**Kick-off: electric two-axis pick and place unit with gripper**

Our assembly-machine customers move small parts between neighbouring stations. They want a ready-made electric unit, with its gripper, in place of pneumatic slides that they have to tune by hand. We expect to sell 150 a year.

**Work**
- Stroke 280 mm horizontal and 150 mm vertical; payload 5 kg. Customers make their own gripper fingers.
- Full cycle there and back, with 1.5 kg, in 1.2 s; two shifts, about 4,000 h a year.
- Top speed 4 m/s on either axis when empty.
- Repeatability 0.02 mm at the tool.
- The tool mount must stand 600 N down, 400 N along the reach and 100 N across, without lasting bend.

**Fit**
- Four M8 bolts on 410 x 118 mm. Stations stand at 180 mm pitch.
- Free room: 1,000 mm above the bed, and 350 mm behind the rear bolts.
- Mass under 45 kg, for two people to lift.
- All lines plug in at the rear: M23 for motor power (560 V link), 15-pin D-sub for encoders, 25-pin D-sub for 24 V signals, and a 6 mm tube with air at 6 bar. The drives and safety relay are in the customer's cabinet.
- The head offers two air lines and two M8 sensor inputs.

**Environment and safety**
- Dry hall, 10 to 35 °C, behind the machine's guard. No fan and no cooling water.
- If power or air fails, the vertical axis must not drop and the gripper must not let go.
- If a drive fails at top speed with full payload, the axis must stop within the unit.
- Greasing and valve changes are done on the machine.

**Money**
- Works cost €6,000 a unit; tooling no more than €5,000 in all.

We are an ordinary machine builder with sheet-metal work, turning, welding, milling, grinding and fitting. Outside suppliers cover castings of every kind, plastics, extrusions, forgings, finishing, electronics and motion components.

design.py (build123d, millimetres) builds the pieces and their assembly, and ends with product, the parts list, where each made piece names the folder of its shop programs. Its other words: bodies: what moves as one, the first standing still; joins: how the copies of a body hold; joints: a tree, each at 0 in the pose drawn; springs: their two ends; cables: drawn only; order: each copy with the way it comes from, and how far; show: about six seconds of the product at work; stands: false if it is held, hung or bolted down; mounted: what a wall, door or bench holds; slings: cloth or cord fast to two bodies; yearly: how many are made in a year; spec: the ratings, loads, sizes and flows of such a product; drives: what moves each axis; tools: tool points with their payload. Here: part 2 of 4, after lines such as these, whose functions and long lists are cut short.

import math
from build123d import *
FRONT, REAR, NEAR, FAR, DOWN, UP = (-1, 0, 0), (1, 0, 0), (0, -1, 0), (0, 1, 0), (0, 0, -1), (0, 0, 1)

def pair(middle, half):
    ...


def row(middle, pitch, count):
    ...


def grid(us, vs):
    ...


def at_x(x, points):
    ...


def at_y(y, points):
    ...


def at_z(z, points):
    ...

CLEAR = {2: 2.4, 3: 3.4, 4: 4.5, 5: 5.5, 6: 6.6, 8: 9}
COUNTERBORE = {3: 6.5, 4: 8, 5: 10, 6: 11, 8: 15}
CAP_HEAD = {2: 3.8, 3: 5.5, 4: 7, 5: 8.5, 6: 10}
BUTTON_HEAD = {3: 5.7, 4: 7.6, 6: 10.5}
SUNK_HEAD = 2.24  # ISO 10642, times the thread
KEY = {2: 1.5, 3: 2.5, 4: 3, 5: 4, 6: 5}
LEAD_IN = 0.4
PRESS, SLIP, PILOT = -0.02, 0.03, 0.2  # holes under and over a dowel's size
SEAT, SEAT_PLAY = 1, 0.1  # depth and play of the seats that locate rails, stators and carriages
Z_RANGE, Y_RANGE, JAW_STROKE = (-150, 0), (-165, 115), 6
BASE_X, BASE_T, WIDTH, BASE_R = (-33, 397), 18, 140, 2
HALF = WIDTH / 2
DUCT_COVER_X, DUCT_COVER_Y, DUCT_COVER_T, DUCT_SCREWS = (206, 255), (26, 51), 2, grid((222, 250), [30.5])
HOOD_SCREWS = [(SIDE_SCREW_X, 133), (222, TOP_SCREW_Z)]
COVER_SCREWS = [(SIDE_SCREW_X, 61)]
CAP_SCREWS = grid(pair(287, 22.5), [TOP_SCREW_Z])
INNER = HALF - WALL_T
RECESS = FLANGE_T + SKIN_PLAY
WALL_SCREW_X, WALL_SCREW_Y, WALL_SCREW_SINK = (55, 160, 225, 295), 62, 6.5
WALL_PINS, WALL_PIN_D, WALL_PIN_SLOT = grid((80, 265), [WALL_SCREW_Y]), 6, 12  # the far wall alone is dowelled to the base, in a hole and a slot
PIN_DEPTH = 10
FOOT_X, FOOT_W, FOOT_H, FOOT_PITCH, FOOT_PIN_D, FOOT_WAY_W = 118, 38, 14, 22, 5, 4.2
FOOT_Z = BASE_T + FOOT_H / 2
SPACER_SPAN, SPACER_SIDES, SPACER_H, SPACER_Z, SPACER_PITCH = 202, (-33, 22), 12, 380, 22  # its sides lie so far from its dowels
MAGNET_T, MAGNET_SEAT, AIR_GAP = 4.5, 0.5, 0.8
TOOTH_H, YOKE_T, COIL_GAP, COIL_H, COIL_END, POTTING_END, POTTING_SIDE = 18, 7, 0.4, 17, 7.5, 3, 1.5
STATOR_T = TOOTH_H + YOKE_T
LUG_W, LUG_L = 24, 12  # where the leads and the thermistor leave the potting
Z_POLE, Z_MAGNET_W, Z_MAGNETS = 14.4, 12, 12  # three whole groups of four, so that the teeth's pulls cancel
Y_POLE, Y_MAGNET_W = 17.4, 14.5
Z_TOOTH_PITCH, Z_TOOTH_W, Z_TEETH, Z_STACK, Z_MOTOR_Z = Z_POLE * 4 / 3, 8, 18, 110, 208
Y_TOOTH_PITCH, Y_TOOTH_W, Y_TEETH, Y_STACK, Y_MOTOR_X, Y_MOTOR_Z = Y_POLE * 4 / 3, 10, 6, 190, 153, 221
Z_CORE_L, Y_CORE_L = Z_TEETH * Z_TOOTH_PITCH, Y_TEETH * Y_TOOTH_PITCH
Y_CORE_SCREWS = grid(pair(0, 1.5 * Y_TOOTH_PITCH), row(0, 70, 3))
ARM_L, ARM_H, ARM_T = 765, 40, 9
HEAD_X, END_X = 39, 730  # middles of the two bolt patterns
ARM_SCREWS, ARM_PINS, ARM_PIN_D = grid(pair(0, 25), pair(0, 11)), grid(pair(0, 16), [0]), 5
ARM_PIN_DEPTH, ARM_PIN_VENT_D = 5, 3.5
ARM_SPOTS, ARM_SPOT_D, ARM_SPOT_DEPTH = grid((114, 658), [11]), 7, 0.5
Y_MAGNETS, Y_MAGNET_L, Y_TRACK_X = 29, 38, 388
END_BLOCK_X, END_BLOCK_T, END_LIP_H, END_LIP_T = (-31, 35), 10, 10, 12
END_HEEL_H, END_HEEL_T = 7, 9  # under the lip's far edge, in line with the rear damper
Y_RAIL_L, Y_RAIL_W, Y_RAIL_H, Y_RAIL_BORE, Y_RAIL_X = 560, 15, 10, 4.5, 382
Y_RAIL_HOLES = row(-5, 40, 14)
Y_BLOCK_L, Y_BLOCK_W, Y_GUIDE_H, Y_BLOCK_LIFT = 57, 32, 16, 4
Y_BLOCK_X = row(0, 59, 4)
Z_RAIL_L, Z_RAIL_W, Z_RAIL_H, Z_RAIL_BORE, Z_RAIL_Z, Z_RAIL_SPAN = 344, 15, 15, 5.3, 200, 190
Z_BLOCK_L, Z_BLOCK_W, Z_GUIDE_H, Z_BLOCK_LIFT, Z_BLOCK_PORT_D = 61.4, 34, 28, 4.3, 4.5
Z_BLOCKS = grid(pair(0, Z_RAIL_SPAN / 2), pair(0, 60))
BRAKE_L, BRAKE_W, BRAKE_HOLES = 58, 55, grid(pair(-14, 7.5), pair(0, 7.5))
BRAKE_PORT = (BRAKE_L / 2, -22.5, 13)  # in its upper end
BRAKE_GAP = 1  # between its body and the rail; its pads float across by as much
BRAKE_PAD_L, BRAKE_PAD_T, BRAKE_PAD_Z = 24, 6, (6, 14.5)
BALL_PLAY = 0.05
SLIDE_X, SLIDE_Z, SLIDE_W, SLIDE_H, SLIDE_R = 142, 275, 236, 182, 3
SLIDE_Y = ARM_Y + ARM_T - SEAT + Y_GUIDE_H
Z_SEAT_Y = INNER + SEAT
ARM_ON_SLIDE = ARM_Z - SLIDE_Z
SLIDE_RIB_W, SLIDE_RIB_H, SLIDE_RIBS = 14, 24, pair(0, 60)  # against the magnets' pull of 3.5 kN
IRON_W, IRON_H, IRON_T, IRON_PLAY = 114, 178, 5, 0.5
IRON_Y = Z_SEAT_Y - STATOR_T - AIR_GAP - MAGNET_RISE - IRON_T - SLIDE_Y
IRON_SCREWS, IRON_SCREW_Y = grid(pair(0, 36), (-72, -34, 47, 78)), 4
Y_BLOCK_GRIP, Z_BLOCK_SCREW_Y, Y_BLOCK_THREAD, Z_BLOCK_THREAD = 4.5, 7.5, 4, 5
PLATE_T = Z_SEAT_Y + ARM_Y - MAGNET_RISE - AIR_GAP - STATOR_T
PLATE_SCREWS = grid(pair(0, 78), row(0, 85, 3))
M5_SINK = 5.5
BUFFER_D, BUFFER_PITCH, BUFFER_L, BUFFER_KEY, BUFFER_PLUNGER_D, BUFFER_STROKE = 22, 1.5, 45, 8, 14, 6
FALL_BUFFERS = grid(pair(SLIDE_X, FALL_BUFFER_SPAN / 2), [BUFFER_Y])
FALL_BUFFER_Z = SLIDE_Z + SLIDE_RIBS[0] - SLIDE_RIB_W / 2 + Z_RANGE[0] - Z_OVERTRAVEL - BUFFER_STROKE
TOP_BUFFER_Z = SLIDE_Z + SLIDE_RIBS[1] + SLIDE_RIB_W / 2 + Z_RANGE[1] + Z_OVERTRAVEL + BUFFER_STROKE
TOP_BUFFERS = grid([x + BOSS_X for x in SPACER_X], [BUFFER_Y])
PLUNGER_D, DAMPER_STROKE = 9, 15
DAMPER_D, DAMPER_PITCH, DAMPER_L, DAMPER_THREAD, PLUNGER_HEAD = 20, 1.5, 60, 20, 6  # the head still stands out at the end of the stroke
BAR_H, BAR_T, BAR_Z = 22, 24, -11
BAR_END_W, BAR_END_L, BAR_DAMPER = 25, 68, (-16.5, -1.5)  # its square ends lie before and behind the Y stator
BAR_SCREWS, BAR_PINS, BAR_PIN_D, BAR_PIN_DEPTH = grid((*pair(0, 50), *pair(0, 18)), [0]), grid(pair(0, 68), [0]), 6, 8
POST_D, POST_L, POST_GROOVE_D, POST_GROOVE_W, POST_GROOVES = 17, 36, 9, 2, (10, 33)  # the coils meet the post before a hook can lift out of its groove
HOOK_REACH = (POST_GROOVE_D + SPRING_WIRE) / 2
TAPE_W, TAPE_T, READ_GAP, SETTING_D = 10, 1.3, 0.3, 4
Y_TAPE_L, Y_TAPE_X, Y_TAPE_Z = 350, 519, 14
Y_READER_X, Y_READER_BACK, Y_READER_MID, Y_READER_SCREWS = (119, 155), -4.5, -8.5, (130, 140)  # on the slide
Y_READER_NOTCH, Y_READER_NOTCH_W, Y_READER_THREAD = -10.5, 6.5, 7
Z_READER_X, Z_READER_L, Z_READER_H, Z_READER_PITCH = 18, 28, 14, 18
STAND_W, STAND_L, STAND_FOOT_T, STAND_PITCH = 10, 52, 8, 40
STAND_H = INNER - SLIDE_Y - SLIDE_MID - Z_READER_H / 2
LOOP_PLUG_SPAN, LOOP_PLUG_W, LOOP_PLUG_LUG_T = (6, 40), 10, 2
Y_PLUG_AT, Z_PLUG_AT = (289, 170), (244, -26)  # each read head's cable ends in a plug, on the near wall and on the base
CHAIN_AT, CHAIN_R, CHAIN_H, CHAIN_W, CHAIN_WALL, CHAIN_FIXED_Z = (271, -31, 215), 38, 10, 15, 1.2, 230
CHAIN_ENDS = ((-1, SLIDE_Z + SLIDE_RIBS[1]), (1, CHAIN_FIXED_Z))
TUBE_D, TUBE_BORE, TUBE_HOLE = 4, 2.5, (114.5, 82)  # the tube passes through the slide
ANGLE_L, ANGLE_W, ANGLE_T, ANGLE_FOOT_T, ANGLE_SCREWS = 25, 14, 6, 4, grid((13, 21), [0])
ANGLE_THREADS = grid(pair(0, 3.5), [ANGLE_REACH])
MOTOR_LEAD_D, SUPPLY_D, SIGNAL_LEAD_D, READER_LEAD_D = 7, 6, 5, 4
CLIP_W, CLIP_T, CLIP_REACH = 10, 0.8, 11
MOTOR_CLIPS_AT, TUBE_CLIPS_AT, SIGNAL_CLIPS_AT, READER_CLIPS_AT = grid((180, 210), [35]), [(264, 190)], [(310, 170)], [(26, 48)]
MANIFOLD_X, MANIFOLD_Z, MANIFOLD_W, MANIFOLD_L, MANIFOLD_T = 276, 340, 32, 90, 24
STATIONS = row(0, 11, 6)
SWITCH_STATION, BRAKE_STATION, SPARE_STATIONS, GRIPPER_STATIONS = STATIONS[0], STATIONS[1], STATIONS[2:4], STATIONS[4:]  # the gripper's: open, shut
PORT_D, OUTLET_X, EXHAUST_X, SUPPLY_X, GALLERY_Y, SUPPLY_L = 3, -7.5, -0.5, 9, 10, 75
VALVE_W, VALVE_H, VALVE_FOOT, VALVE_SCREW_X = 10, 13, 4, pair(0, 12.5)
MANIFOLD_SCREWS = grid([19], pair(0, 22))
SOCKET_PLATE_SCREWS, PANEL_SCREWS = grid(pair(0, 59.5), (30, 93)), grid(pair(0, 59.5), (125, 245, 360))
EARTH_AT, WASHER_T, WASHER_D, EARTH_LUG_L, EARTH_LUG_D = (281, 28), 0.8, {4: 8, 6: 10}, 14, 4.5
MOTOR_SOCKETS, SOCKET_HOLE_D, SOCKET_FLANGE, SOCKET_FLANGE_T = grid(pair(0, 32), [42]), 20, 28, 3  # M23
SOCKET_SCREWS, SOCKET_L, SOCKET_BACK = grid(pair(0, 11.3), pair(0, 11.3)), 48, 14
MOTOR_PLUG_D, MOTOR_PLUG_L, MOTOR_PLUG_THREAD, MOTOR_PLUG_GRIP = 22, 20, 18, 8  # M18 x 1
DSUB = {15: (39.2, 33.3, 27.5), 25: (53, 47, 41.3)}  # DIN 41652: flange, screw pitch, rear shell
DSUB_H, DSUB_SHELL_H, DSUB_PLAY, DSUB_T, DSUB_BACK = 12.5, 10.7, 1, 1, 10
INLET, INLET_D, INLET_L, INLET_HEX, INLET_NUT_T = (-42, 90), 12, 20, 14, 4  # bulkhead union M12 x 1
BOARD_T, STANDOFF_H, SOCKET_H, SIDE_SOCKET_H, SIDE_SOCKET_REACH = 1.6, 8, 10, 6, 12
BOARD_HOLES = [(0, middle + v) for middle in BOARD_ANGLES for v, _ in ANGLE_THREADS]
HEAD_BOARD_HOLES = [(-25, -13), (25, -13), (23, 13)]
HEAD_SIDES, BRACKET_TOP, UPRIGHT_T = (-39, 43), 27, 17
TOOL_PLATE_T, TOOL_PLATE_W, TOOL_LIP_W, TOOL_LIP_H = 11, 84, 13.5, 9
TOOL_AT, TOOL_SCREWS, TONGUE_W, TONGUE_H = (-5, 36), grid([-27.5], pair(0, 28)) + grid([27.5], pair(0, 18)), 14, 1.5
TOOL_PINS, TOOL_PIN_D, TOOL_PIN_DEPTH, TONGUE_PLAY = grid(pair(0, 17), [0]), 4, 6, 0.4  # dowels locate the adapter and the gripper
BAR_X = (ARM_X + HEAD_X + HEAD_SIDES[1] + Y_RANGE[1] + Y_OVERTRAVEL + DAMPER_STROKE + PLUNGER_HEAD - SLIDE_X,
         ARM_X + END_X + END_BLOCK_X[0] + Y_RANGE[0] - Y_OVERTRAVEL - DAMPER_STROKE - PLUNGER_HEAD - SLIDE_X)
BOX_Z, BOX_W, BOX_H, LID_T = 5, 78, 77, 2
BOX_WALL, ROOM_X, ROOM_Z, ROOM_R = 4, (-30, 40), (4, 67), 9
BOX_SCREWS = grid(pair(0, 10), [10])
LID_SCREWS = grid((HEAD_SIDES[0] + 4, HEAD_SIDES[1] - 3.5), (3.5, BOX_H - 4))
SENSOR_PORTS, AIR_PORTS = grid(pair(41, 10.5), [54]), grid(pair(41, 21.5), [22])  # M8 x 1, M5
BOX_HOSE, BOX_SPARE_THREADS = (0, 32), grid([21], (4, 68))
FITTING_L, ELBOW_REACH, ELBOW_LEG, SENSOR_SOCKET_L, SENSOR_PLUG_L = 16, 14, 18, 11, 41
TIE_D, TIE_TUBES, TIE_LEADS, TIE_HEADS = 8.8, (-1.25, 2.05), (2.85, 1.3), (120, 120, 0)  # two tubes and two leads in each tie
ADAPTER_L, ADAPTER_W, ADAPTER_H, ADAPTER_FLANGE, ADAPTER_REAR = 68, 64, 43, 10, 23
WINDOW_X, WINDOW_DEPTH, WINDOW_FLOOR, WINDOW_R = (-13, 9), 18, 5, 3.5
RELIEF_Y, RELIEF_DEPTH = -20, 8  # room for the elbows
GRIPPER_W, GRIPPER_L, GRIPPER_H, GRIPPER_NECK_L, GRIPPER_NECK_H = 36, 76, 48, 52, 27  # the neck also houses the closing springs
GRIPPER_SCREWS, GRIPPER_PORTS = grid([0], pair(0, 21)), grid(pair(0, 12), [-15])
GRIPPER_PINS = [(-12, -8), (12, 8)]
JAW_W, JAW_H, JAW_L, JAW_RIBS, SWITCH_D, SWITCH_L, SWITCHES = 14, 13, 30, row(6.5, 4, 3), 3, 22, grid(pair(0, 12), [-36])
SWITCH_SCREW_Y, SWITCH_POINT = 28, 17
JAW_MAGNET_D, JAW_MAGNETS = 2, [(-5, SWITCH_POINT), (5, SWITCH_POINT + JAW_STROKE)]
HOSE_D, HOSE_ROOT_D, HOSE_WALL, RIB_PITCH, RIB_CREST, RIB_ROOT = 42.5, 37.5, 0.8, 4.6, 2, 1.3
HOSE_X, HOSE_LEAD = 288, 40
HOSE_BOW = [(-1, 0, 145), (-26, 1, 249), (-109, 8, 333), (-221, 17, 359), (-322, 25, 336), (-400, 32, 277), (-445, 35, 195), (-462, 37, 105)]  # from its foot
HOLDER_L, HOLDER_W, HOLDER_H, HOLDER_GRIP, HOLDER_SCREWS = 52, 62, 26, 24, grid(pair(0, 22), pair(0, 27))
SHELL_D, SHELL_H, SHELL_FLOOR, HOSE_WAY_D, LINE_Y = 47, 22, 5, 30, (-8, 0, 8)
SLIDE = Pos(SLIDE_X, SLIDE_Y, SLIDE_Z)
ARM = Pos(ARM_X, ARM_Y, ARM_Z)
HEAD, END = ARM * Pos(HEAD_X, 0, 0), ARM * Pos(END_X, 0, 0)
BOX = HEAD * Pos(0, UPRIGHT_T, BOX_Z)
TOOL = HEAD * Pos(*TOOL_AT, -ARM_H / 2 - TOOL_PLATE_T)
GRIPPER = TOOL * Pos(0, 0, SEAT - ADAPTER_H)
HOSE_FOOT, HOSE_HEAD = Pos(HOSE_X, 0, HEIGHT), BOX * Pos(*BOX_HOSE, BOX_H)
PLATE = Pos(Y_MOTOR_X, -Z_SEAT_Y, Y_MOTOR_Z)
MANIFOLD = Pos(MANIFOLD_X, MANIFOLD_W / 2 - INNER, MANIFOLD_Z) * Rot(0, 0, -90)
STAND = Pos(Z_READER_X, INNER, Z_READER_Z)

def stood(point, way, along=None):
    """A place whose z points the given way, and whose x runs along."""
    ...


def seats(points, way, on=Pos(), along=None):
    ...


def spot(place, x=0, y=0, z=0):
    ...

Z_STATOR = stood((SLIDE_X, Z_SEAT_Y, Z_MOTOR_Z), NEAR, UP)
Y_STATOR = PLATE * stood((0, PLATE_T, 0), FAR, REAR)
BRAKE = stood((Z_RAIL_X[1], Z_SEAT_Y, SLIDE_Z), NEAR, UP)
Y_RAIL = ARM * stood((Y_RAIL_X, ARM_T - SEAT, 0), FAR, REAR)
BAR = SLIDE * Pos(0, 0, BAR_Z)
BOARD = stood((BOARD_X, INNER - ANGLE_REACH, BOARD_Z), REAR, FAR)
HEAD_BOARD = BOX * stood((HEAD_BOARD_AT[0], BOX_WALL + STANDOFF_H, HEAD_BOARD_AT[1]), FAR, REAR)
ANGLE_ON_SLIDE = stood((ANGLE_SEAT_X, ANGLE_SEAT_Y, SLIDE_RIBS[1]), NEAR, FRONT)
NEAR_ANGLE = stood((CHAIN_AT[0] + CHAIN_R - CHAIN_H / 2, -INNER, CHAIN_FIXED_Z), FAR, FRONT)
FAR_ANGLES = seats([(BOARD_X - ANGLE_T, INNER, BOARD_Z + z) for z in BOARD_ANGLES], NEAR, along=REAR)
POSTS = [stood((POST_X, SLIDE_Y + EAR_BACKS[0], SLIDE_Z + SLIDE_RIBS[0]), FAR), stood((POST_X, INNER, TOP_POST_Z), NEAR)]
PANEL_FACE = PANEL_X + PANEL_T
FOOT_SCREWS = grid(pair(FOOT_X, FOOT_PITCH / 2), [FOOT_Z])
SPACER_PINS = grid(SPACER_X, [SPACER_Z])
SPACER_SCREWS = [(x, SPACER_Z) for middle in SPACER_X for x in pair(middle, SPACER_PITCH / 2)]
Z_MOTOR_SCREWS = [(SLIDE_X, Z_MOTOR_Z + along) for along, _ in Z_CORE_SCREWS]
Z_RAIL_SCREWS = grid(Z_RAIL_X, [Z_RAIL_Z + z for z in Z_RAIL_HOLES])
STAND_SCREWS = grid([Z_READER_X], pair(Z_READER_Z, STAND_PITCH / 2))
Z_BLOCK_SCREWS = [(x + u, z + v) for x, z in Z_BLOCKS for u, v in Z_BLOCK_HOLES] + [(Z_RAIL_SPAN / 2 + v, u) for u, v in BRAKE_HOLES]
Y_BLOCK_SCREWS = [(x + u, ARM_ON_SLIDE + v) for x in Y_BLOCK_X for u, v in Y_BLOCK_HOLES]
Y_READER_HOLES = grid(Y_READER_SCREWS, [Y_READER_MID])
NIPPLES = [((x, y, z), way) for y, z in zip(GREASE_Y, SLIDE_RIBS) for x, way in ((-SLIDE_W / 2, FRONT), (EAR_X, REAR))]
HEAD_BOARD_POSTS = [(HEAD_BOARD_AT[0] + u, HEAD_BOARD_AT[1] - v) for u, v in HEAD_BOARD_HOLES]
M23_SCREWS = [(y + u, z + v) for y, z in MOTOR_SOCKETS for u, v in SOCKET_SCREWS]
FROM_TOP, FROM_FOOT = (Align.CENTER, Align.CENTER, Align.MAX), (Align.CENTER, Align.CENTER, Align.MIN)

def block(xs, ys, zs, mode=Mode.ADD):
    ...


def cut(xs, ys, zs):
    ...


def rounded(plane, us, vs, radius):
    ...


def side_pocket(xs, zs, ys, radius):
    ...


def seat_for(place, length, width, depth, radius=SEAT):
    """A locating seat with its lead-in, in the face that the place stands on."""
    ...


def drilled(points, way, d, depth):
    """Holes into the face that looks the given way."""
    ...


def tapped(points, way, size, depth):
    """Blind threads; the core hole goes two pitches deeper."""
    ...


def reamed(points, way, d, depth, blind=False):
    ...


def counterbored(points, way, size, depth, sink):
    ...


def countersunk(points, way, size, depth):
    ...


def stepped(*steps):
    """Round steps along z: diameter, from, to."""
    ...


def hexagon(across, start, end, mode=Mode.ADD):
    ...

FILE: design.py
# ---------------------------------------------------------------- arm and head

def make_arm():
    """Back iron of the Y magnets, with the rail's seat along its back. The dowels are pressed to the floors of their holes."""
    rail = [(Y_RAIL_X + x, ARM_T - SEAT, 0) for x in Y_RAIL_HOLES]
    with BuildPart() as arm:
        block((0, ARM_L), (0, ARM_T), pair(0, ARM_H / 2))
        seat_for(stood((0, ARM_T, 0), FAR, REAR), 3 * ARM_L, Y_RAIL_W, SEAT)
        with Locations(*at_y(0, grid(row(Y_TRACK_X, Y_POLE, Y_MAGNETS), [0]))):
            Box(Y_MAGNET_W + SEAT_PLAY, 2 * MAGNET_SEAT, 2 * ARM_H, mode=Mode.SUBTRACT)
        tapped(rail[:1], FAR, 3, 5.5)
        drilled(rail[1:], FAR, 3, ARM_T)
        for middle, y, way in ((HEAD_X, ARM_T - SEAT, FAR), (END_X, 0, NEAR)):
            drilled([(middle + x, 0, z) for x, z in ARM_SCREWS], NEAR, 5, ARM_T)
            pins = [(middle + x, y, z) for x, z in ARM_PINS]
            reamed(pins, way, ARM_PIN_D + PRESS, ARM_PIN_DEPTH, blind=True)
            drilled(pins, way, ARM_PIN_VENT_D, ARM_T)
        drilled(at_y(0, ARM_SPOTS), NEAR, ARM_SPOT_D, ARM_SPOT_DEPTH)
    return arm.part


def make_end_block():
    """The heel of its lip meets the rear damper; the lip bears on the arm's lower edge."""
    under, foot = -(ARM_H + SEAT_PLAY) / 2, -ARM_H / 2 - END_LIP_H
    with BuildPart() as end:
        block(END_BLOCK_X, (-END_BLOCK_T, 0), (under, ARM_H / 2))
        block(END_BLOCK_X, (-END_BLOCK_T, END_LIP_T), (foot, under))
        block(END_BLOCK_X, (END_LIP_T - END_HEEL_T, END_LIP_T), (foot - END_HEEL_H, foot))
        counterbored(at_y(-END_BLOCK_T, ARM_SCREWS), NEAR, 5, END_BLOCK_T, 5)
        reamed(at_y(0, ARM_PINS), FAR, ARM_PIN_D + SLIP, END_BLOCK_T)
    return end.part


def make_head_bracket():
    """An upright that takes the arm in a groove, and the tool plate under it."""
    top, face = -ARM_H / 2, -ARM_H / 2 - TOOL_PLATE_T
    with BuildPart() as bracket:
        block(HEAD_SIDES, (0, UPRIGHT_T), (face, BRACKET_TOP))
        block(HEAD_SIDES, (0, UPRIGHT_T + SEAT), (face, BOX_Z))
        block(HEAD_SIDES, (0, TOOL_PLATE_W), (face, top))
        block((HEAD_SIDES[1] - TOOL_LIP_W, HEAD_SIDES[1]), (0, TOOL_PLATE_W), (face - TOOL_LIP_H, face))
        seat_for(stood((0, 0, 0), NEAR, REAR), ARM_L, ARM_H, ARM_T)
        cut(pair(TOOL_AT[0], (TONGUE_W + TONGUE_PLAY) / 2), (0, TOOL_PLATE_W), (face, face + TONGUE_H))
        for x, z in ARM_SCREWS:
            countersunk([(x, UPRIGHT_T + (SEAT if z < BOX_Z else 0), z)], FAR, 5, UPRIGHT_T)
        reamed(at_y(ARM_T, ARM_PINS), NEAR, ARM_PIN_D + SLIP, UPRIGHT_T)
        drilled([(x, ARM_T, BOX_Z + z) for x, z in BOX_SCREWS], NEAR, 4, UPRIGHT_T)
        tapped([(TOOL_AT[0] + x, TOOL_AT[1] + y, face) for x, y in TOOL_SCREWS], DOWN, 4, 7.5)
        reamed([(TOOL_AT[0] + x, TOOL_AT[1] + y, face) for x, y in TOOL_PINS], DOWN, TOOL_PIN_D + SLIP, TOOL_PIN_DEPTH + 1, blind=True)
    return bracket.part


def make_head_box():
    """The distributor: the hose comes in from above, air and signals leave at the front."""
    with BuildPart() as box:
        block(HEAD_SIDES, (0, BOX_W), (0, BOX_H))
        side_pocket(ROOM_X, ROOM_Z, (BOX_WALL, BOX_W), ROOM_R)
        reamed([(*BOX_HOSE, BOX_H)], UP, HOSE_WAY_D, BOX_H - ROOM_Z[1])
        tapped([(BOX_HOSE[0] + x, BOX_HOSE[1] + y, BOX_H) for x, y in HOLDER_SCREWS], UP, 4, 7.5)
        drilled(at_x(HEAD_SIDES[0], SENSOR_PORTS), FRONT, 8, ROOM_X[0] - HEAD_SIDES[0])
        drilled(at_x(HEAD_SIDES[0], AIR_PORTS), FRONT, 5, ROOM_X[0] - HEAD_SIDES[0])
        tapped(at_x(HEAD_SIDES[0], BOX_SPARE_THREADS), FRONT, 3, 5)
        drilled(at_y(0, BOX_SCREWS), NEAR, CLEAR[4], BOX_WALL)
        drilled(at_y(0, HEAD_BOARD_POSTS), NEAR, 3, BOX_WALL)
        tapped(at_y(BOX_W, LID_SCREWS), FAR, 3, 8)
    return box.part


def make_head_lid():
    """Lies flat, its y up."""
    with BuildPart() as lid:
        extrude(rounded(Plane.XY, HEAD_SIDES, (0, BOX_H), 1), LID_T)
        drilled(at_z(0, LID_SCREWS), DOWN, CLEAR[3], LID_T)
    return lid.part


def make_gripper_adapter():
    """Two dowels in each face locate it on the tool plate and the gripper on it; the gripper's screws sit in two windows."""
    front, floor = -ADAPTER_L / 2, WINDOW_FLOOR - ADAPTER_H
    with BuildPart() as adapter:
        extrude(rounded(Plane.XY, pair(0, ADAPTER_L / 2), pair(0, ADAPTER_W / 2), WINDOW_R), -ADAPTER_FLANGE)
        extrude(rounded(Plane.XY, (front, ADAPTER_REAR), pair(0, ADAPTER_W / 2), BASE_R), -ADAPTER_H)
        block(pair(0, TONGUE_W / 2), pair(0, ADAPTER_W / 2), (0, TONGUE_H - 0.2))
        cut(pair(0, (GRIPPER_W + TONGUE_PLAY) / 2), pair(0, ADAPTER_W), (-ADAPTER_H, SEAT - ADAPTER_H))
        for side in (-1, 1):
            side_pocket(WINDOW_X, (floor, -ADAPTER_FLANGE - 2), (side * (ADAPTER_W / 2 - WINDOW_DEPTH), side * ADAPTER_W / 2), WINDOW_R)
        extrude(rounded(Plane.XY.offset(-ADAPTER_FLANGE), pair(front, RELIEF_DEPTH), (RELIEF_Y, ADAPTER_W), WINDOW_R), -ADAPTER_H, mode=Mode.SUBTRACT)
        for x, y in TOOL_SCREWS[:2]:
            with BuildSketch(Plane.XY.offset(-ADAPTER_FLANGE)):
                SlotCenterPoint((x, 1.2 * y), (x, y), COUNTERBORE[4])
            extrude(amount=-ADAPTER_H, mode=Mode.SUBTRACT)
        drilled(at_z(0, TOOL_SCREWS), UP, CLEAR[4], ADAPTER_FLANGE)
        drilled(at_z(TONGUE_H, GRIPPER_SCREWS), UP, COUNTERBORE[4], TONGUE_H + ADAPTER_FLANGE + 4)
        drilled(at_z(-ADAPTER_H, GRIPPER_SCREWS), DOWN, CLEAR[4], WINDOW_FLOOR + 2)
        reamed(at_z(0, TOOL_PINS), UP, TOOL_PIN_D + PRESS, TOOL_PIN_DEPTH, blind=True)
        reamed(at_z(SEAT - ADAPTER_H, GRIPPER_PINS), DOWN, TOOL_PIN_D + PRESS, TOOL_PIN_DEPTH, blind=True)
    return adapter.part


# ---------------------------------------------------------------- bought: motors and guides

def make_core(teeth, pitch, tooth, stack, screws):
    """Bonded lamination stack: x along the travel, z from its back toward the magnets."""
    with BuildPart() as core:
        Box(teeth * pitch, stack, YOKE_T, align=FROM_FOOT)
        with GridLocations(pitch, 0, teeth, 1):
            Box(tooth, stack, STATOR_T, align=FROM_FOOT)
        drilled(at_z(0, screws), DOWN, 5, 13)
    return core.part


def make_coil(pitch, tooth, stack):
    with BuildPart() as coil:
        with BuildSketch():
            RectangleRounded(pitch - COIL_GAP, stack + 2 * COIL_END, COIL_END)
            Rectangle(tooth, stack, mode=Mode.SUBTRACT)
        extrude(amount=COIL_H)
    return coil.part


def make_potting(length, stack, lug):
    """The epoxy round the windings."""
    width = stack + 2 * COIL_END
    with BuildPart() as potting:
        block(pair(0, length / 2 + POTTING_SIDE), pair(0, width / 2 + POTTING_END), (SEAT + 0.5, STATOR_T))
        block(*lug, (YOKE_T, STATOR_T))
        cut(pair(0, length / 2), pair(0, stack / 2), (0, STATOR_T))
        cut(pair(0, length / 2), pair(0, width / 2), (YOKE_T, STATOR_T))
    return potting.part


Z_LUG_X, Z_LUG_Y = -Z_CORE_L / 2 - POTTING_SIDE, 1 - LUG_W
Y_LUG_X, Y_LUG_Y = -Y_CORE_L / 2 - POTTING_SIDE, Y_STACK / 2 + COIL_END + POTTING_END
Z_LUG, Y_LUG = ((Z_LUG_X - LUG_L, Z_LUG_X), (Z_LUG_Y, Z_LUG_Y + LUG_W)), ((Y_LUG_X, Y_LUG_X + LUG_W), (Y_LUG_Y, Y_LUG_Y + LUG_L))


def make_strip(length, width, thickness):
    """A magnet or a measuring tape."""
    with BuildPart() as strip:
        Box(length, width, thickness, align=FROM_FOOT)
    return strip.part


def rail_section(width, height, play=0):
    """A rail's section, with a raceway in each flank."""
    half, race = width / 2 + play, height - 4
    flank = [(half, 0), (half, race - 2.5), (half - 1.5, race - 1), (half - 1.5, race + 1), (half, race + 2.5), (half, height + 6 * play)]
    with BuildSketch(Plane.YZ) as section:
        Polygon(*flank, *[(-y, z) for y, z in flank[::-1]], align=None)
    return section.sketch


def make_rail(length, width, height, holes, size, bore):
    with BuildPart() as rail:
        extrude(rail_section(width, height), length / 2, both=True)
        chamfer([edge for end in rail.faces().filter_by(Axis.X) for edge in end.edges()], LEAD_IN)
        drilled(at_z(height, grid(holes, [0])), UP, size + 0.5, height)
        drilled(at_z(height, grid(holes, [0])), UP, CAP_HEAD[size] + 0.5, bore)
    return rail.part


def make_carriage(length, width, lift, height, rail, holes, size, thread, port=0):
    """Steel body between two end caps with wipers; z from the rail's foot."""
    with BuildPart() as carriage:
        block(pair(0, length / 2), pair(0, width / 2 - 0.3), (lift, height - 0.5))
        block(pair(0, length / 3), pair(0, width / 2), (lift, height))
        extrude(rail_section(*rail, BALL_PLAY), length, both=True, mode=Mode.SUBTRACT)
        drilled(at_z(height, holes), UP, size, thread)
        if port:
            drilled([(0, 0, height)], UP, port, thread)
    return carriage.part


def make_brake():
    """The body clears the rail by more than the play of its screws and the carriages'; its two pads float in pockets and centre themselves."""
    with BuildPart() as brake:
        block(pair(0, BRAKE_L / 2), pair(0, BRAKE_W / 2), (Z_BLOCK_LIFT, Z_GUIDE_H))
        cut(pair(0, BRAKE_L), pair(0, Z_RAIL_W / 2 + BRAKE_GAP), (0, Z_RAIL_H + BRAKE_GAP))
        cut(pair(0, BRAKE_PAD_L / 2), pair(0, Z_RAIL_W / 2 + BRAKE_PAD_T + BRAKE_GAP), BRAKE_PAD_Z)
        drilled(at_z(Z_GUIDE_H, BRAKE_HOLES), UP, 4, Z_BLOCK_THREAD)
        drilled([BRAKE_PORT], REAR, 5, 5)
    return brake.part


def make_brake_pad():
    with BuildPart() as pad:
        block(pair(0, BRAKE_PAD_L / 2), (Z_RAIL_W / 2, Z_RAIL_W / 2 + BRAKE_PAD_T), BRAKE_PAD_Z)
    return pad.part


def make_y_reader():
    """Hangs under the upper rib's ear and looks at the tape above the rail; its cable leaves upward."""
    face, top = SEAT + TAPE_T + READ_GAP - Y_GUIDE_H, SLIDE_RIBS[1] - SLIDE_RIB_W / 2
    with BuildPart() as reader:
        block(Y_READER_X, (face, Y_READER_BACK), (ARM_ON_SLIDE + Y_TAPE_Z - TAPE_W / 2, top))
        drilled(at_z(top, Y_READER_HOLES), UP, 3, Y_READER_THREAD)
    return reader.part


def make_loop_plug():
    """Keyed in-line socket with a fixing lug, and a read head's plug in it."""
    with BuildPart() as plug:
        block((-LOOP_PLUG_W / 2, LOOP_PLUG_SPAN[0]), pair(0, LOOP_PLUG_W / 2), (0, LOOP_PLUG_LUG_T))
        block((LOOP_PLUG_SPAN[0], sum(LOOP_PLUG_SPAN) / 2), pair(0, LOOP_PLUG_W / 2), (0, LOOP_PLUG_W + 1))
        block(LOOP_PLUG_SPAN, pair(0, LOOP_PLUG_W / 2 - 1), (LOOP_PLUG_LUG_T, LOOP_PLUG_W))
        drilled([(0, 0, 0)], DOWN, CLEAR[3], LOOP_PLUG_LUG_T)
    return plug.part


def make_z_reader():
    face = SLIDE_X - SLIDE_W / 2 - TAPE_T - READ_GAP - Z_READER_X
    with BuildPart() as reader:
        block((face - 10, face), (-Z_READER_H, 0), pair(0, Z_READER_L / 2))
        drilled(at_y(0, grid([0], pair(0, Z_READER_PITCH / 2))), FAR, SETTING_D, Z_READER_H)
    return reader.part


def make_buffer():
    """Threaded from end to end; it is set to its gap by the hexagon socket in its back, and locked by a nut."""
    with BuildPart() as buffer:
        stepped((BUFFER_D, -BUFFER_L, 0))
        chamfer(buffer.edges().filter_by(GeomType.CIRCLE), 2 * LEAD_IN)
        drilled([(0, 0, 0)], UP, BUFFER_PLUNGER_D + 2 * BALL_PLAY, BUFFER_STROKE + 2)
        hexagon(BUFFER_KEY, -BUFFER_L, BUFFER_KEY / 2 - BUFFER_L, Mode.SUBTRACT)
    return buffer.part


def make_damper():
    """Screwed to the floor of its bore by a slot in its face."""
    with BuildPart() as damper:
        stepped((DAMPER_D, -DAMPER_THREAD, 0), (DAMPER_D - DAMPER_PITCH - 0.2, -DAMPER_L, -DAMPER_THREAD))
        drilled([(0, 0, 0)], UP, PLUNGER_D + 2 * BALL_PLAY, DAMPER_STROKE + 2)
        cut(pair(0, DAMPER_D), pair(0, 1), (-1.5, 0))
    return damper.part


def make_plunger(d, stroke, head=0):
    """A damper's or buffer's plunger."""
    with BuildPart() as plunger:
        stepped((d, -2, stroke + head), (2 * d / 3, -stroke - 2, -2))
        fillet(plunger.edges().sort_by(Axis.Z)[-1], 0.5)
    return plunger.part


def make_nipple():
    """DIN 71412 A, M6."""
    with BuildPart() as nipple:
        stepped((6, -5.5, 0), (4.5, 0, 7), (6.5, 6.5, 9.5))
        chamfer(nipple.edges().sort_by(Axis.Z)[-1], 1.5)
        hexagon(7, 0, 3)
    return nipple.part


def make_chain():
    tops = [(side * CHAIN_R, z - CHAIN_AT[2] + ANGLE_W / 2) for side, z in CHAIN_ENDS]
    with BuildPart() as chain:
        with BuildLine(Plane.XZ) as path:
            Line(tops[0], (-CHAIN_R, 0))
            CenterArc((0, 0), CHAIN_R, 180, 180)
            Line((CHAIN_R, 0), tops[1])
        with BuildSketch(Plane(at_y(0, tops)[0])) as section:
            Rectangle(CHAIN_H, CHAIN_W)
            Rectangle(CHAIN_H - 2 * CHAIN_WALL, CHAIN_W - 2 * CHAIN_WALL, mode=Mode.SUBTRACT)
        sweep(section.sketch, path.wire())
        for (side, _), (x, top) in zip(CHAIN_ENDS, tops):
            cut((x, x + side * CHAIN_H), pair(0, CHAIN_W / 2 - CHAIN_WALL), (top - ANGLE_W, top))
            drilled([(x, 0, top - ANGLE_W / 2 + v) for v, _ in ANGLE_THREADS], (side, 0, 0), CLEAR[3], CHAIN_H)
    return chain.part


def make_clip(d):
    """P-clip; its line runs along y."""
    with BuildPart() as clip:
        block((-CLIP_W / 2, CLIP_REACH), pair(0, CLIP_W / 2), (0, 2 * CLIP_T))
        with Locations(stood((CLIP_REACH, 0, d / 2 + CLIP_T + 0.1), FAR)):
            Cylinder(d / 2 + CLIP_T, CLIP_W)
            Cylinder(d / 2, CLIP_W, mode=Mode.SUBTRACT)
        drilled([(0, 0, 0)], DOWN, CLEAR[4], 2 * CLIP_T)
    return clip.part


# ---------------------------------------------------------------- bought: gripper, air and leads

def jaw_guide(play):
    """The jaws' section with its guide teeth."""
    with BuildSketch(Plane.XZ) as section:
        with Locations((0, JAW_H / 2 - GRIPPER_H)):
            Rectangle(JAW_W + 2 * play, JAW_H + 2 * play)
        with Locations(*[(0, z - GRIPPER_H) for z in JAW_RIBS]):
            Rectangle(JAW_W + 3 + 2 * play, 2 + 2 * play)
    return section.sketch


JAW_LUG_Y = GRIPPER_L / 2 - JAW_L  # the hook that the piston's wedge draws in
SWITCH_WALL = GRIPPER_W / 2 - SWITCHES[1][0] - SWITCH_D / 2
SWITCH_SCREW_HOLES = [((way[0] * GRIPPER_W / 2, SWITCH_SCREW_Y, z), way) for (_, z), way in zip(SWITCHES, (FRONT, REAR))]


def make_gripper_body():
    with BuildPart() as body:
        block(pair(0, GRIPPER_W / 2), pair(0, GRIPPER_L / 2), (-GRIPPER_H, -GRIPPER_NECK_H))
        chamfer(body.edges().filter_by(Axis.X).group_by(Axis.Z)[-1] + body.edges().filter_by(Axis.Z), 1.5)
        block(pair(0, GRIPPER_W / 2), pair(0, GRIPPER_NECK_L / 2), (-GRIPPER_NECK_H, 0))
        extrude(jaw_guide(BALL_PLAY), GRIPPER_L, both=True, mode=Mode.SUBTRACT)
        for side in (-1, 1):
            cut(pair(0, 3.1), (side * (JAW_LUG_Y - JAW_STROKE - BALL_PLAY), side * (JAW_LUG_Y + 6 + BALL_PLAY)), (JAW_H - GRIPPER_H, JAW_H + 4.1 - GRIPPER_H))
        drilled(at_z(0, GRIPPER_SCREWS), UP, 4, 10)
        reamed(at_z(0, GRIPPER_PINS), UP, TOOL_PIN_D + SLIP, TOOL_PIN_DEPTH + 1)
        drilled(at_x(-GRIPPER_W / 2, GRIPPER_PORTS), FRONT, 5, 5)
        drilled(at_y(GRIPPER_L / 2, SWITCHES), FAR, SWITCH_D, GRIPPER_L)
        for mouth, way in SWITCH_SCREW_HOLES:
            drilled([mouth], way, 2, SWITCH_WALL + SWITCH_D / 2)
    return body.part


def make_gripper_jaw():
    with BuildPart() as jaw:
        extrude(jaw_guide(0).moved(Pos(0, JAW_LUG_Y, 0)), JAW_L, dir=FAR)
        block(pair(0, 3), (JAW_LUG_Y, JAW_LUG_Y + 6), (JAW_H - GRIPPER_H, JAW_H + 4 - GRIPPER_H))
        drilled(at_z(-GRIPPER_H, grid([0], pair(JAW_LUG_Y + JAW_L / 2 + 2, 6.5))), DOWN, 4, 8)
        drilled(at_z(JAW_H - GRIPPER_H, JAW_MAGNETS), UP, JAW_MAGNET_D, JAW_MAGNET_D)
    return jaw.part


def make_rod(d, length):
    """A dowel, a small magnet or a magnetic switch."""
    with BuildPart() as rod:
        stepped((d, 0, length))
        chamfer(rod.edges().filter_by(GeomType.CIRCLE), d / 10)
    return rod.part


def make_valve(height):
    """A 10 mm valve or pressure switch with its plug toward -x, or, when low, the plate that closes a station."""
    with BuildPart() as valve:
        Box(MANIFOLD_W - 2, VALVE_W, VALVE_FOOT, align=FROM_FOOT)
        if height > VALVE_FOOT:
            Box(19, VALVE_W, height, align=FROM_FOOT)
            block((-10, -9), pair(0, 3), (height - 5, height))
        drilled(at_z(VALVE_FOOT, grid(VALVE_SCREW_X, [0])), UP, CLEAR[2], VALVE_FOOT)
    return valve.part


def make_fitting(thread, engaged, tube, length):
    """Straight push-in fitting."""
    with BuildPart() as fitting:
        stepped((thread, -engaged, 0), (tube + 5, 0, length - 3), (tube + 3, length - 3, length - 1.5), (tube + 5, length - 1.5, length))
        hexagon(max(tube + 5, round(thread) + 2), 0, 4)
        drilled([(0, 0, length)], UP, tube, length - 5)
        drilled([(0, 0, length)], UP, tube - 1.5, length + engaged)
    return fitting.part

def make_elbow():
    """Swivel push-in elbow M5; its leg runs along x."""
    with BuildPart() as elbow:
        stepped((5, -4, 0), (7, 0, ELBOW_REACH))
        hexagon(8, 0, 4)
        with Locations(stood((-4.5, 0, ELBOW_REACH), REAR)):
            Cylinder(4.5, ELBOW_LEG + 4.5, align=FROM_FOOT)
        drilled([(ELBOW_LEG, 0, ELBOW_REACH)], REAR, TUBE_D, ELBOW_LEG + 1.5)
        drilled([(0, 0, -4)], DOWN, TUBE_BORE, ELBOW_REACH + 4)
    return elbow.part


def make_air_inlet():
    """Bulkhead union: one body with a push-in socket at each end, so that the plate is no part of the seal."""
    with BuildPart() as inlet:
        stepped((INLET_D, -INLET_L, 0), (SUPPLY_D + 5, 0, INLET_L - 3), (SUPPLY_D + 3, INLET_L - 3, INLET_L - 1.5), (SUPPLY_D + 5, INLET_L - 1.5, INLET_L))
        hexagon(INLET_HEX, 0, INLET_NUT_T)
        for z, way in ((-INLET_L, DOWN), (INLET_L, UP)):
            drilled([(0, 0, z)], way, SUPPLY_D, INLET_L - 5)
        drilled([(0, 0, INLET_L)], UP, SUPPLY_D - 1.5, 2 * INLET_L)
    return inlet.part


def make_nut(d, across, thickness):
    with BuildPart() as nut:
        hexagon(across, 0, thickness)
        drilled([(0, 0, 0)], DOWN, d, thickness)
    return nut.part


def make_silencer():
    with BuildPart() as silencer:
        stepped((5, -4, 0), (7, 0, 12))
        hexagon(8, 0, 3)
    return silencer.part


def make_motor_socket():
    with BuildPart() as socket:
        extrude(rounded(Plane.XY, pair(0, SOCKET_FLANGE / 2), pair(0, SOCKET_FLANGE / 2), 3), SOCKET_FLANGE_T)
        stepped((MOTOR_PLUG_THREAD, -SOCKET_BACK, 0), (SOCKET_HOLE_D - 0.4, MOTOR_PLUG_GRIP + 1 - SOCKET_BACK, 0))
        stepped((26, 0, 29), (24, 29, 31), (26, 31, 43), (23, 43, SOCKET_L))
        drilled([(0, 0, SOCKET_L)], UP, 20, 14)
        drilled(at_z(SOCKET_FLANGE_T, SOCKET_SCREWS), UP, CLEAR[3], SOCKET_FLANGE_T)
        with Locations((0, 0, SOCKET_L - 14)), PolarLocations(6.5, 8):
            Cylinder(1, 10, align=FROM_FOOT)
    return socket.part


def make_motor_plug():
    """Keyed plug on a motor's lead and earth wire; its nut holds it on the socket's back."""
    with BuildPart() as plug:
        stepped((MOTOR_PLUG_D, -MOTOR_PLUG_GRIP, 2), (MOTOR_PLUG_THREAD, 2, MOTOR_PLUG_L - MOTOR_PLUG_GRIP))
        drilled([(0, 0, 0)], UP, MOTOR_PLUG_THREAD, MOTOR_PLUG_GRIP)
    return plug.part


def make_dsub(ways):
    flange, pitch, back = DSUB[ways]
    with BuildPart() as dsub:
        extrude(rounded(Plane.XY, pair(0, flange / 2), pair(0, DSUB_H / 2), 1), DSUB_T)
        extrude(rounded(Plane.XY, pair(0, back / 2), pair(0, DSUB_SHELL_H / 2), 3), -DSUB_BACK)
        with BuildSketch() as shell:
            Trapezoid(back - 2, 8, 80)
            fillet(shell.vertices(), 2.5)
        extrude(amount=DSUB_T + 6)
        drilled(at_z(DSUB_T, grid(pair(0, pitch / 2), [0])), UP, 3.1, DSUB_T)
    return dsub.part


def make_standoff(across, height, stud):
    """Hexagon spacer or jack post, M3 outside and inside."""
    with BuildPart() as standoff:
        hexagon(across, 0, height)
        stepped((3, -stud, 0))
        drilled([(0, 0, height)], UP, 3, height - 1.5)
    return standoff.part


def make_board_socket(ways):
    """Keyed header with its plug in it."""
    with BuildPart() as socket:
        Box(2.5 * ways + 2.4, 5.75, 7, align=FROM_FOOT)
        Box(2.5 * ways + 0.8, 4.1, SOCKET_H, align=FROM_FOOT)
    return socket.part


def make_side_socket(ways):
    """Keyed side-entry header with its plug in it, toward -y from its pins."""
    with BuildPart() as socket:
        block(pair(0, 1.25 * ways + 1.2), (-9, 2.3), (0, SIDE_SOCKET_H))
        block(pair(0, 1.25 * ways + 0.4), (-SIDE_SOCKET_REACH, 0), pair(SIDE_SOCKET_H / 2, 2))
    return socket.part


def make_sensor_socket():
    with BuildPart() as socket:
        stepped((8, -8, SENSOR_SOCKET_L + 5), (9.5, 0, SENSOR_SOCKET_L))
        hexagon(10, 0, 4)
    return socket.part


def make_sensor_plug():
    with BuildPart() as plug:
        stepped((10, 0, 9), (8, 9, 10.5), (9.5, 10.5, SENSOR_PLUG_L - 6), (7.5, SENSOR_PLUG_L - 6, SENSOR_PLUG_L))
        drilled([(0, 0, 0)], DOWN, 8, 6)
    return plug.part


def make_cable_tie():
    with BuildPart() as tie:
        stepped((TIE_D + 2, -1.25, 1.25))
        block((TIE_D / 2, TIE_D / 2 + 3.5), pair(0, 2), pair(0, 2))
        drilled([(0, 0, 2)], UP, TIE_D, 4)
    return tie.part


def hose_path(tail=0):
    """The hose's middle line from its foot on the housing; tail runs it on through the floors of the shells."""
    head = HOSE_HEAD.position - HOSE_FOOT.position
    rise, fall = Vector(0, 0, HOSE_LEAD), head + Vector(0, 0, HOSE_LEAD)
    with BuildLine() as path:
        Line((0, 0, -tail), rise)
        Spline(rise, *HOSE_BOW, fall, tangents=(UP, DOWN))
        Line(fall, head - Vector(0, 0, tail))
    return path.wire()


def make_hose():
    """Corrugated conduit: a thin wall through rings of two diameters."""
    path = hose_path()
    ribs = round(path.length / RIB_PITCH)
    crest, root = RIB_CREST / RIB_PITCH / 2, RIB_ROOT / RIB_PITCH / 2
    wave = ((crest, HOSE_D), (0.5 - root, HOSE_ROOT_D), (0.5 + root, HOSE_ROOT_D), (1 - crest, HOSE_D))
    rings = [(0, HOSE_D), *(((rib + part) / ribs, d) for rib in range(ribs) for part, d in wave), (1, HOSE_D)]
    planes = [Plane(path @ t, x_dir=Vector(FAR).cross(path % t), z_dir=path % t) for t, _ in rings]
    outside, inside = ([Wire.make_circle(d / 2 - wall, plane) for (_, d), plane in zip(rings, planes)] for wall in (0, HOSE_WALL))
    skins = [face for wires in (outside, inside) for face in Solid.make_loft(wires, ruled=True).faces() if face.geom_type != GeomType.PLANE]
    with BuildPart() as hose:
        add(Solid(Shell(skins + [Face(outside[end], [inside[end]]) for end in (0, -1)])).fix())
    return hose.part


def make_hose_line(bore):
    """A tube or the cable inside the hose."""
    with BuildPart() as line:
        with BuildSketch(Plane.XY.offset(-SHELL_FLOOR)):
            Circle(TUBE_D / 2)
            if bore:
                Circle(bore / 2, mode=Mode.SUBTRACT)
        sweep(path=hose_path(SHELL_FLOOR))
    return line.part


def make_hose_holder():
    with BuildPart() as holder:
        extrude(rounded(Plane.XY, pair(0, HOLDER_L / 2), pair(0, HOLDER_W / 2), 1), HOLDER_H)
        drilled([(0, 0, 0)], DOWN, HOSE_D + 1, HOLDER_H)
        drilled([(0, 0, 0)], DOWN, SHELL_D + 0.1, SHELL_H)
        drilled(at_z(HOLDER_H, HOLDER_SCREWS), UP, CLEAR[4], HOLDER_H)
        for x, y in HOLDER_SCREWS:
            cut((0.83 * x, 2 * x), (0.86 * y, 2 * y), (HOLDER_GRIP, HOLDER_H))
            cut(pair(x, 1.2), (y, 2 * y), (HOLDER_H - 16, HOLDER_H))
        for side, way in ((-1, NEAR), (1, FAR)):
            drilled([(0, side * HOLDER_W / 2, HOLDER_H / 2 + 1)], way, 7, 6)
            cut(pair(0, HOLDER_L / 2 - 9), (side * (HOLDER_W / 2 - 7), side * (HOLDER_W / 2 - 3)), (HOLDER_H - 3, HOLDER_H))
            cut((side * (HOLDER_L / 2 - 0.6), side * HOLDER_L), pair(0, 0.5), (0, HOLDER_H))
    return holder.part


def make_hose_shell():
    """One of two halves that clip shut round the hose's end before the holder is slid down over them. Its rib lies in the hose's third groove, and its floor grips the three lines."""
    groove = SHELL_FLOOR + 2.5 * RIB_PITCH
    with BuildPart() as shell:
        stepped((SHELL_D, 0, SHELL_H))
        chamfer(shell.edges().sort_by(Axis.Z)[-1], 2 * LEAD_IN)
        drilled([(0, 0, SHELL_H)], UP, HOSE_ROOT_D, SHELL_H - SHELL_FLOOR)
        drilled([(0, 0, SHELL_H)], UP, HOSE_D, SHELL_H - groove - 0.5)
        drilled([(0, 0, groove - 0.5)], UP, HOSE_D, groove - 0.5 - SHELL_FLOOR)
        drilled(at_z(0, grid([0], LINE_Y)), DOWN, TUBE_D, SHELL_FLOOR)
        cut((-SHELL_D, 0), pair(0, SHELL_D), (0, SHELL_H))
    return shell.part


def make_washer(size):
    with BuildPart() as washer:
        stepped((WASHER_D[size], 0, WASHER_T))
        drilled([(0, 0, 0)], DOWN, size + 0.3, WASHER_T)
    return washer.part


def make_earth_lug():
    """Ring terminal; its barrel runs along x."""
    with BuildPart() as lug:
        add(make_washer(4))
        block((3, EARTH_LUG_L / 2 + 1), pair(0, 1.5), (0, WASHER_T))
        with Locations(stood((EARTH_LUG_L, 0, EARTH_LUG_D / 2 + 0.1), REAR)):
            Cylinder(EARTH_LUG_D / 2, EARTH_LUG_L / 2, align=FROM_TOP)
    return lug.part


def make_screw(name):
    """ISO 4762 cap, ISO 7380 button, ISO 10642 countersunk or ISO 4026 set screw, by its name."""
    standard, thread = name.split(" M")
    size, length = map(int, thread.split("x"))
    top = {"ISO4762": size, "ISO7380": 0.55 * size}.get(standard, 0)
    with BuildPart() as screw:
        stepped((size, -length, 0))
        if standard == "ISO4762":
            stepped((CAP_HEAD[size], 0, top))
        elif standard == "ISO7380":
            Cone(BUTTON_HEAD[size] / 2, 0.55 * size, top, align=FROM_FOOT)
        elif standard == "ISO10642":
            Cone(size / 2, SUNK_HEAD * size / 2, (SUNK_HEAD - 1) * size / 2, align=FROM_TOP)
        hexagon(KEY[size] * {"ISO4762": 1, "ISO4026": 0.6}.get(standard, 0.8), top - size / 2, top, Mode.SUBTRACT)
    return screw.part


# ---------------------------------------------------------------- where the copies sit

def both_sides(y, points):
    return seats(at_y(-y, points), NEAR) + seats(at_y(y, points), FAR)


def stations(heights):
    return seats(at_y(MANIFOLD_T, grid([0], heights)), FAR, MANIFOLD, REAR)


VALVES = stations([BRAKE_STATION, *GRIPPER_STATIONS])
(PRESSURE_SWITCH,) = stations([SWITCH_STATION])
GRIPPER_OUTLETS = seats(at_x(-MANIFOLD_W / 2, grid([GALLERY_Y], GRIPPER_STATIONS)), FRONT, MANIFOLD, UP)
ANGLES = [SLIDE * ANGLE_ON_SLIDE, NEAR_ANGLE, *FAR_ANGLES]
EARTHS = [stood(*at_y(y, [EARTH_AT]), way, FRONT) for y, way in ((-INNER, FAR), (INNER, NEAR))]
LOOP_PLUGS = [stood(*at_y(-INNER, [Y_PLUG_AT]), FAR, DOWN), Pos(*Z_PLUG_AT, BASE_T)]
MOTOR_CLIPS, TUBE_CLIPS = seats(at_y(-INNER, MOTOR_CLIPS_AT), FAR, along=DOWN), seats(at_y(-INNER, TUBE_CLIPS_AT), FAR, along=REAR)
SIGNAL_CLIPS, READER_CLIPS = (seats(at_y(INNER, points), NEAR, along=FRONT) for points in (SIGNAL_CLIPS_AT, READER_CLIPS_AT))
DAMPERS = [BAR * stood((x, *BAR_DAMPER), way, FAR) for x, way in zip(BAR_X, (FRONT, REAR))]
UPPER_BUFFERS, LOWER_BUFFERS = seats(at_z(TOP_BUFFER_Z, TOP_BUFFERS), DOWN), seats(at_z(FALL_BUFFER_Z, FALL_BUFFERS), UP)
WALL_SCREWS = seats(at_z(WALL_SCREW_SINK, grid(WALL_SCREW_X, pair(0, WALL_SCREW_Y))), DOWN)
REAR_SCREWS = seats(at_x(PANEL_FACE + WASHER_T, SOCKET_PLATE_SCREWS + PANEL_SCREWS), REAR)
TIES = [stood(point, way, FAR) * Rot(0, 0, turn)
        for point, way, turn in (((-267, 42, 313), (-0.5, 0, -1), -60), ((-270, 42, 284), (0.35, 0, -1), 0), ((-242, 40, 252), (1, 0, -0.5), 0))]

# Screws by their job: the standard part, and its seats. They go in with medium threadlocker, the gallery plugs with sealant.
# Those that bond the housing to earth go in dry: earth, wall and panel screws on serrated washers, cover screws in countersinks that are masked from the paint.
SCREWS = {
    "Wall screw": ("ISO4762 M6x25", WALL_SCREWS),
    "Foot screw": ("ISO4762 M6x20", both_sides(HALF - 6.5, FOOT_SCREWS)),
    "Spacer screw": ("ISO4762 M5x16", both_sides(HALF - RECESS - M5_SINK, SPACER_SCREWS)),
    "Z stator screw": ("ISO4762 M5x20", seats(at_y(HALF - M5_SINK, Z_MOTOR_SCREWS), FAR)),
    "Z rail screw": ("ISO4762 M4x16", seats(at_y(Z_SEAT_Y - Z_RAIL_H + Z_RAIL_BORE, Z_RAIL_SCREWS), NEAR)),
    "Y stator screw": ("ISO4762 M5x16", seats(at_y(M5_SINK, Y_CORE_SCREWS), NEAR, PLATE)),
    "Motor plate screw": ("ISO4762 M5x16", seats(at_y(PLATE_T - M5_SINK, PLATE_SCREWS), FAR, PLATE)),
    "Stand screw": ("ISO4762 M4x16", seats(at_y(INNER - STAND_FOOT_T, STAND_SCREWS), NEAR)),
    "Reader screw": ("ISO4762 M3x20", seats(at_y(-STAND_H - Z_READER_H, grid([0], pair(0, Z_READER_PITCH / 2))), NEAR, STAND)),
    "Manifold screw": ("ISO4762 M4x40", seats(at_x(-MANIFOLD_W / 2, MANIFOLD_SCREWS), FRONT, MANIFOLD)),
    "Gallery plug": ("ISO4026 M6x6", [MANIFOLD * stood((EXHAUST_X, GALLERY_Y, z), way) for z, way in zip(pair(0, MANIFOLD_L / 2), (DOWN, UP))]),
    "Valve screw": ("ISO4762 M2x8", seats(at_y(MANIFOLD_T + VALVE_FOOT, grid(VALVE_SCREW_X, STATIONS)), FAR, MANIFOLD)),
    "Board screw": ("ISO7380 M3x6", seats(at_z(BOARD_T, BOARD_HOLES), UP, BOARD)),
    "Panel screw": ("ISO7380 M4x10", REAR_SCREWS),
    "Socket screw": ("ISO4762 M3x6", seats(at_x(PANEL_FACE + SOCKET_FLANGE_T, M23_SCREWS), REAR)),
    "Earth screw": ("ISO4762 M4x10", [earth * Pos(0, 0, 2 * WASHER_T) for earth in EARTHS]),
    "Cover screw": ("ISO10642 M4x12", both_sides(HALF, COVER_SCREWS + HOOD_SCREWS + CAP_SCREWS)),
    "Holder screw": ("ISO4762 M4x30", [seat for holder in (HOSE_FOOT, HOSE_HEAD) for seat in seats(at_z(HOLDER_GRIP, HOLDER_SCREWS), UP, holder)]),
    "Post screw": ("ISO7380 M6x45", [post * Pos(0, 0, POST_L) for post in POSTS]),
    "Duct screw": ("ISO7380 M3x8", seats(at_z(BASE_T + DUCT_COVER_T, DUCT_SCREWS), UP)),
    "Clip screw": ("ISO7380 M4x8", [clip * Pos(0, 0, 2 * CLIP_T) for clip in MOTOR_CLIPS + TUBE_CLIPS + SIGNAL_CLIPS + READER_CLIPS]),
    "Angle screw": ("ISO10642 M3x10", [seat for angle in ANGLES for seat in seats(at_z(ANGLE_FOOT_T, ANGLE_SCREWS), UP, angle)]),
    "Chain screw": ("ISO7380 M3x6", seats(at_x(ANGLE_T + CHAIN_WALL, ANGLE_THREADS), REAR, ANGLES[0]) + seats(at_x(-CHAIN_WALL, ANGLE_THREADS), FRONT, NEAR_ANGLE)),
    "Loop plug screw": ("ISO7380 M3x8", [plug * Pos(0, 0, LOOP_PLUG_LUG_T) for plug in LOOP_PLUGS]),
    "Y reader screw": ("ISO4762 M3x20", seats(at_z(SLIDE_RIBS[1] + SLIDE_RIB_W / 2, Y_READER_HOLES), UP, SLIDE)),
    "Z carriage screw": ("ISO4762 M4x12", seats(at_y(Z_BLOCK_SCREW_Y, Z_BLOCK_SCREWS), NEAR, SLIDE)),
    "Y carriage screw": ("ISO4762 M3x8", seats(at_y(Y_BLOCK_GRIP, Y_BLOCK_SCREWS), FAR, SLIDE)),
    "Magnet plate screw": ("ISO4762 M4x8", seats(at_y(IRON_SCREW_Y, IRON_SCREWS), NEAR, SLIDE)),
    "Stop bar screw": ("ISO4762 M5x25", seats(at_y(6 - BAR_T, BAR_SCREWS), NEAR, BAR)),
    "Y rail screw": ("ISO4762 M3x10", seats(at_z(Y_RAIL_H - Y_RAIL_BORE, grid(Y_RAIL_HOLES, [0])), UP, Y_RAIL)),
    "End block screw": ("ISO4762 M5x12", seats(at_y(5 - END_BLOCK_T, ARM_SCREWS), NEAR, END)),
    "Bracket screw": ("ISO10642 M5x16", seats([(x, UPRIGHT_T + (SEAT if z < BOX_Z else 0), z) for x, z in ARM_SCREWS], FAR, HEAD)),
    "Box screw": ("ISO4762 M4x10", seats(at_y(BOX_WALL, BOX_SCREWS), FAR, BOX)),
    "Head board screw": ("ISO7380 M3x6", seats(at_z(BOARD_T, HEAD_BOARD_HOLES), UP, HEAD_BOARD)),
    "Lid screw": ("ISO7380 M3x8", seats(at_y(BOX_W + LID_T, LID_SCREWS), FAR, BOX)),
    "Adapter screw": ("ISO4762 M4x16", seats(at_z(-ADAPTER_FLANGE, TOOL_SCREWS), DOWN, TOOL)),
    "Switch screw": ("ISO4026 M2x4", [GRIPPER * stood(mouth, way) * Pos(0, 0, 4 - SWITCH_WALL) for mouth, way in SWITCH_SCREW_HOLES]),
    "Gripper screw": ("ISO4762 M4x12", seats(at_z(WINDOW_FLOOR - ADAPTER_H, GRIPPER_SCREWS), UP, TOOL)),
}

# Other pieces that come several times
SEATS = {
    "Wall dowel": seats(at_z(BASE_T + PIN_DEPTH, WALL_PINS), DOWN),
    "Foot dowel": both_sides(INNER - PIN_DEPTH, [(FOOT_X, FOOT_Z)]),
    "Spacer dowel": both_sides(INNER - PIN_DEPTH, SPACER_PINS),
    "Bar dowel": seats(at_y(BAR_PIN_DEPTH, BAR_PINS), NEAR, BAR),
    "Arm dowel": seats(at_y(ARM_T - SEAT - ARM_PIN_DEPTH, ARM_PINS), FAR, HEAD) + seats(at_y(ARM_PIN_DEPTH, ARM_PINS), NEAR, END),
    "Tool dowel": seats(at_z(-TOOL_PIN_DEPTH, TOOL_PINS), UP, TOOL) + seats(at_z(TOOL_PIN_DEPTH, GRIPPER_PINS), DOWN, GRIPPER),
    "Earth lock washer": EARTHS + [screw * Pos(0, 0, -WASHER_T) for screw in REAR_SCREWS],
    "Wall lock washer": [screw * Pos(0, 0, -WASHER_T) for screw in WALL_SCREWS],
    "Earth lug": [earth * Pos(0, 0, WASHER_T) for earth in EARTHS],
    "Z coil": seats(at_z(YOKE_T, grid(row(0, Z_TOOTH_PITCH, Z_TEETH), [0])), UP, Z_STATOR, REAR),
    "Y coil": seats(at_z(YOKE_T, grid(row(0, Y_TOOTH_PITCH, Y_TEETH), [0])), UP, Y_STATOR, REAR),
    "Z magnet": seats(at_y(IRON_Y + IRON_T - MAGNET_SEAT, grid([0], row(0, Z_POLE, Z_MAGNETS))), FAR, SLIDE, UP),
    "Y magnet": seats(at_y(MAGNET_SEAT, grid(row(Y_TRACK_X, Y_POLE, Y_MAGNETS), [0])), NEAR, ARM, REAR),
    "Z carriage": seats(at_y(Z_SEAT_Y - SLIDE_Y, Z_BLOCKS), NEAR, SLIDE, UP),
    "Y carriage": seats(at_y(-Y_GUIDE_H, grid(Y_BLOCK_X, [ARM_ON_SLIDE])), FAR, SLIDE, REAR),
    "Brake pad": [BRAKE * Rot(0, 0, turn) for turn in (0, 180)],
    "Grease nipple": [SLIDE * stood(point, way, FAR) for point, way in NIPPLES],
    "Buffer": UPPER_BUFFERS,
    "Fall buffer": LOWER_BUFFERS,
    "Buffer plunger": UPPER_BUFFERS + LOWER_BUFFERS,
    "Buffer nut": seats(at_z(SPACER_Z + SPACER_H / 2, TOP_BUFFERS) + at_z(BASE_T, FALL_BUFFERS), UP),
    "Damper": DAMPERS,
    "Damper plunger": DAMPERS,
    "Spring": [Pos(Vector(spot(POSTS[0], z=groove)) - Vector(UP) * HOOK_REACH) for groove in POST_GROOVES],
    "Angle": ANGLES,
    "Loop plug": LOOP_PLUGS,
    "Motor lead clip": MOTOR_CLIPS,
    "Tube clip": TUBE_CLIPS,
    "Signal lead clip": SIGNAL_CLIPS,
    "Reader lead clip": READER_CLIPS,
    "Valve": VALVES[:2],
    "Blanking plate": stations(SPARE_STATIONS),
    "Outlet fitting": [MANIFOLD * stood((OUTLET_X, GALLERY_Y, -MANIFOLD_L / 2), DOWN, FAR), GRIPPER_OUTLETS[0] * Rot(0, 0, 90)],
    "Head fitting": seats(at_x(HEAD_SIDES[0], AIR_PORTS), FRONT, BOX) + seats(at_x(ROOM_X[0], AIR_PORTS), REAR, BOX),
    "Elbow": [GRIPPER_OUTLETS[1], *seats(at_x(-GRIPPER_W / 2, GRIPPER_PORTS), FRONT, GRIPPER, UP)],
    "Motor socket": seats(at_x(PANEL_FACE, MOTOR_SOCKETS), REAR, along=FAR),
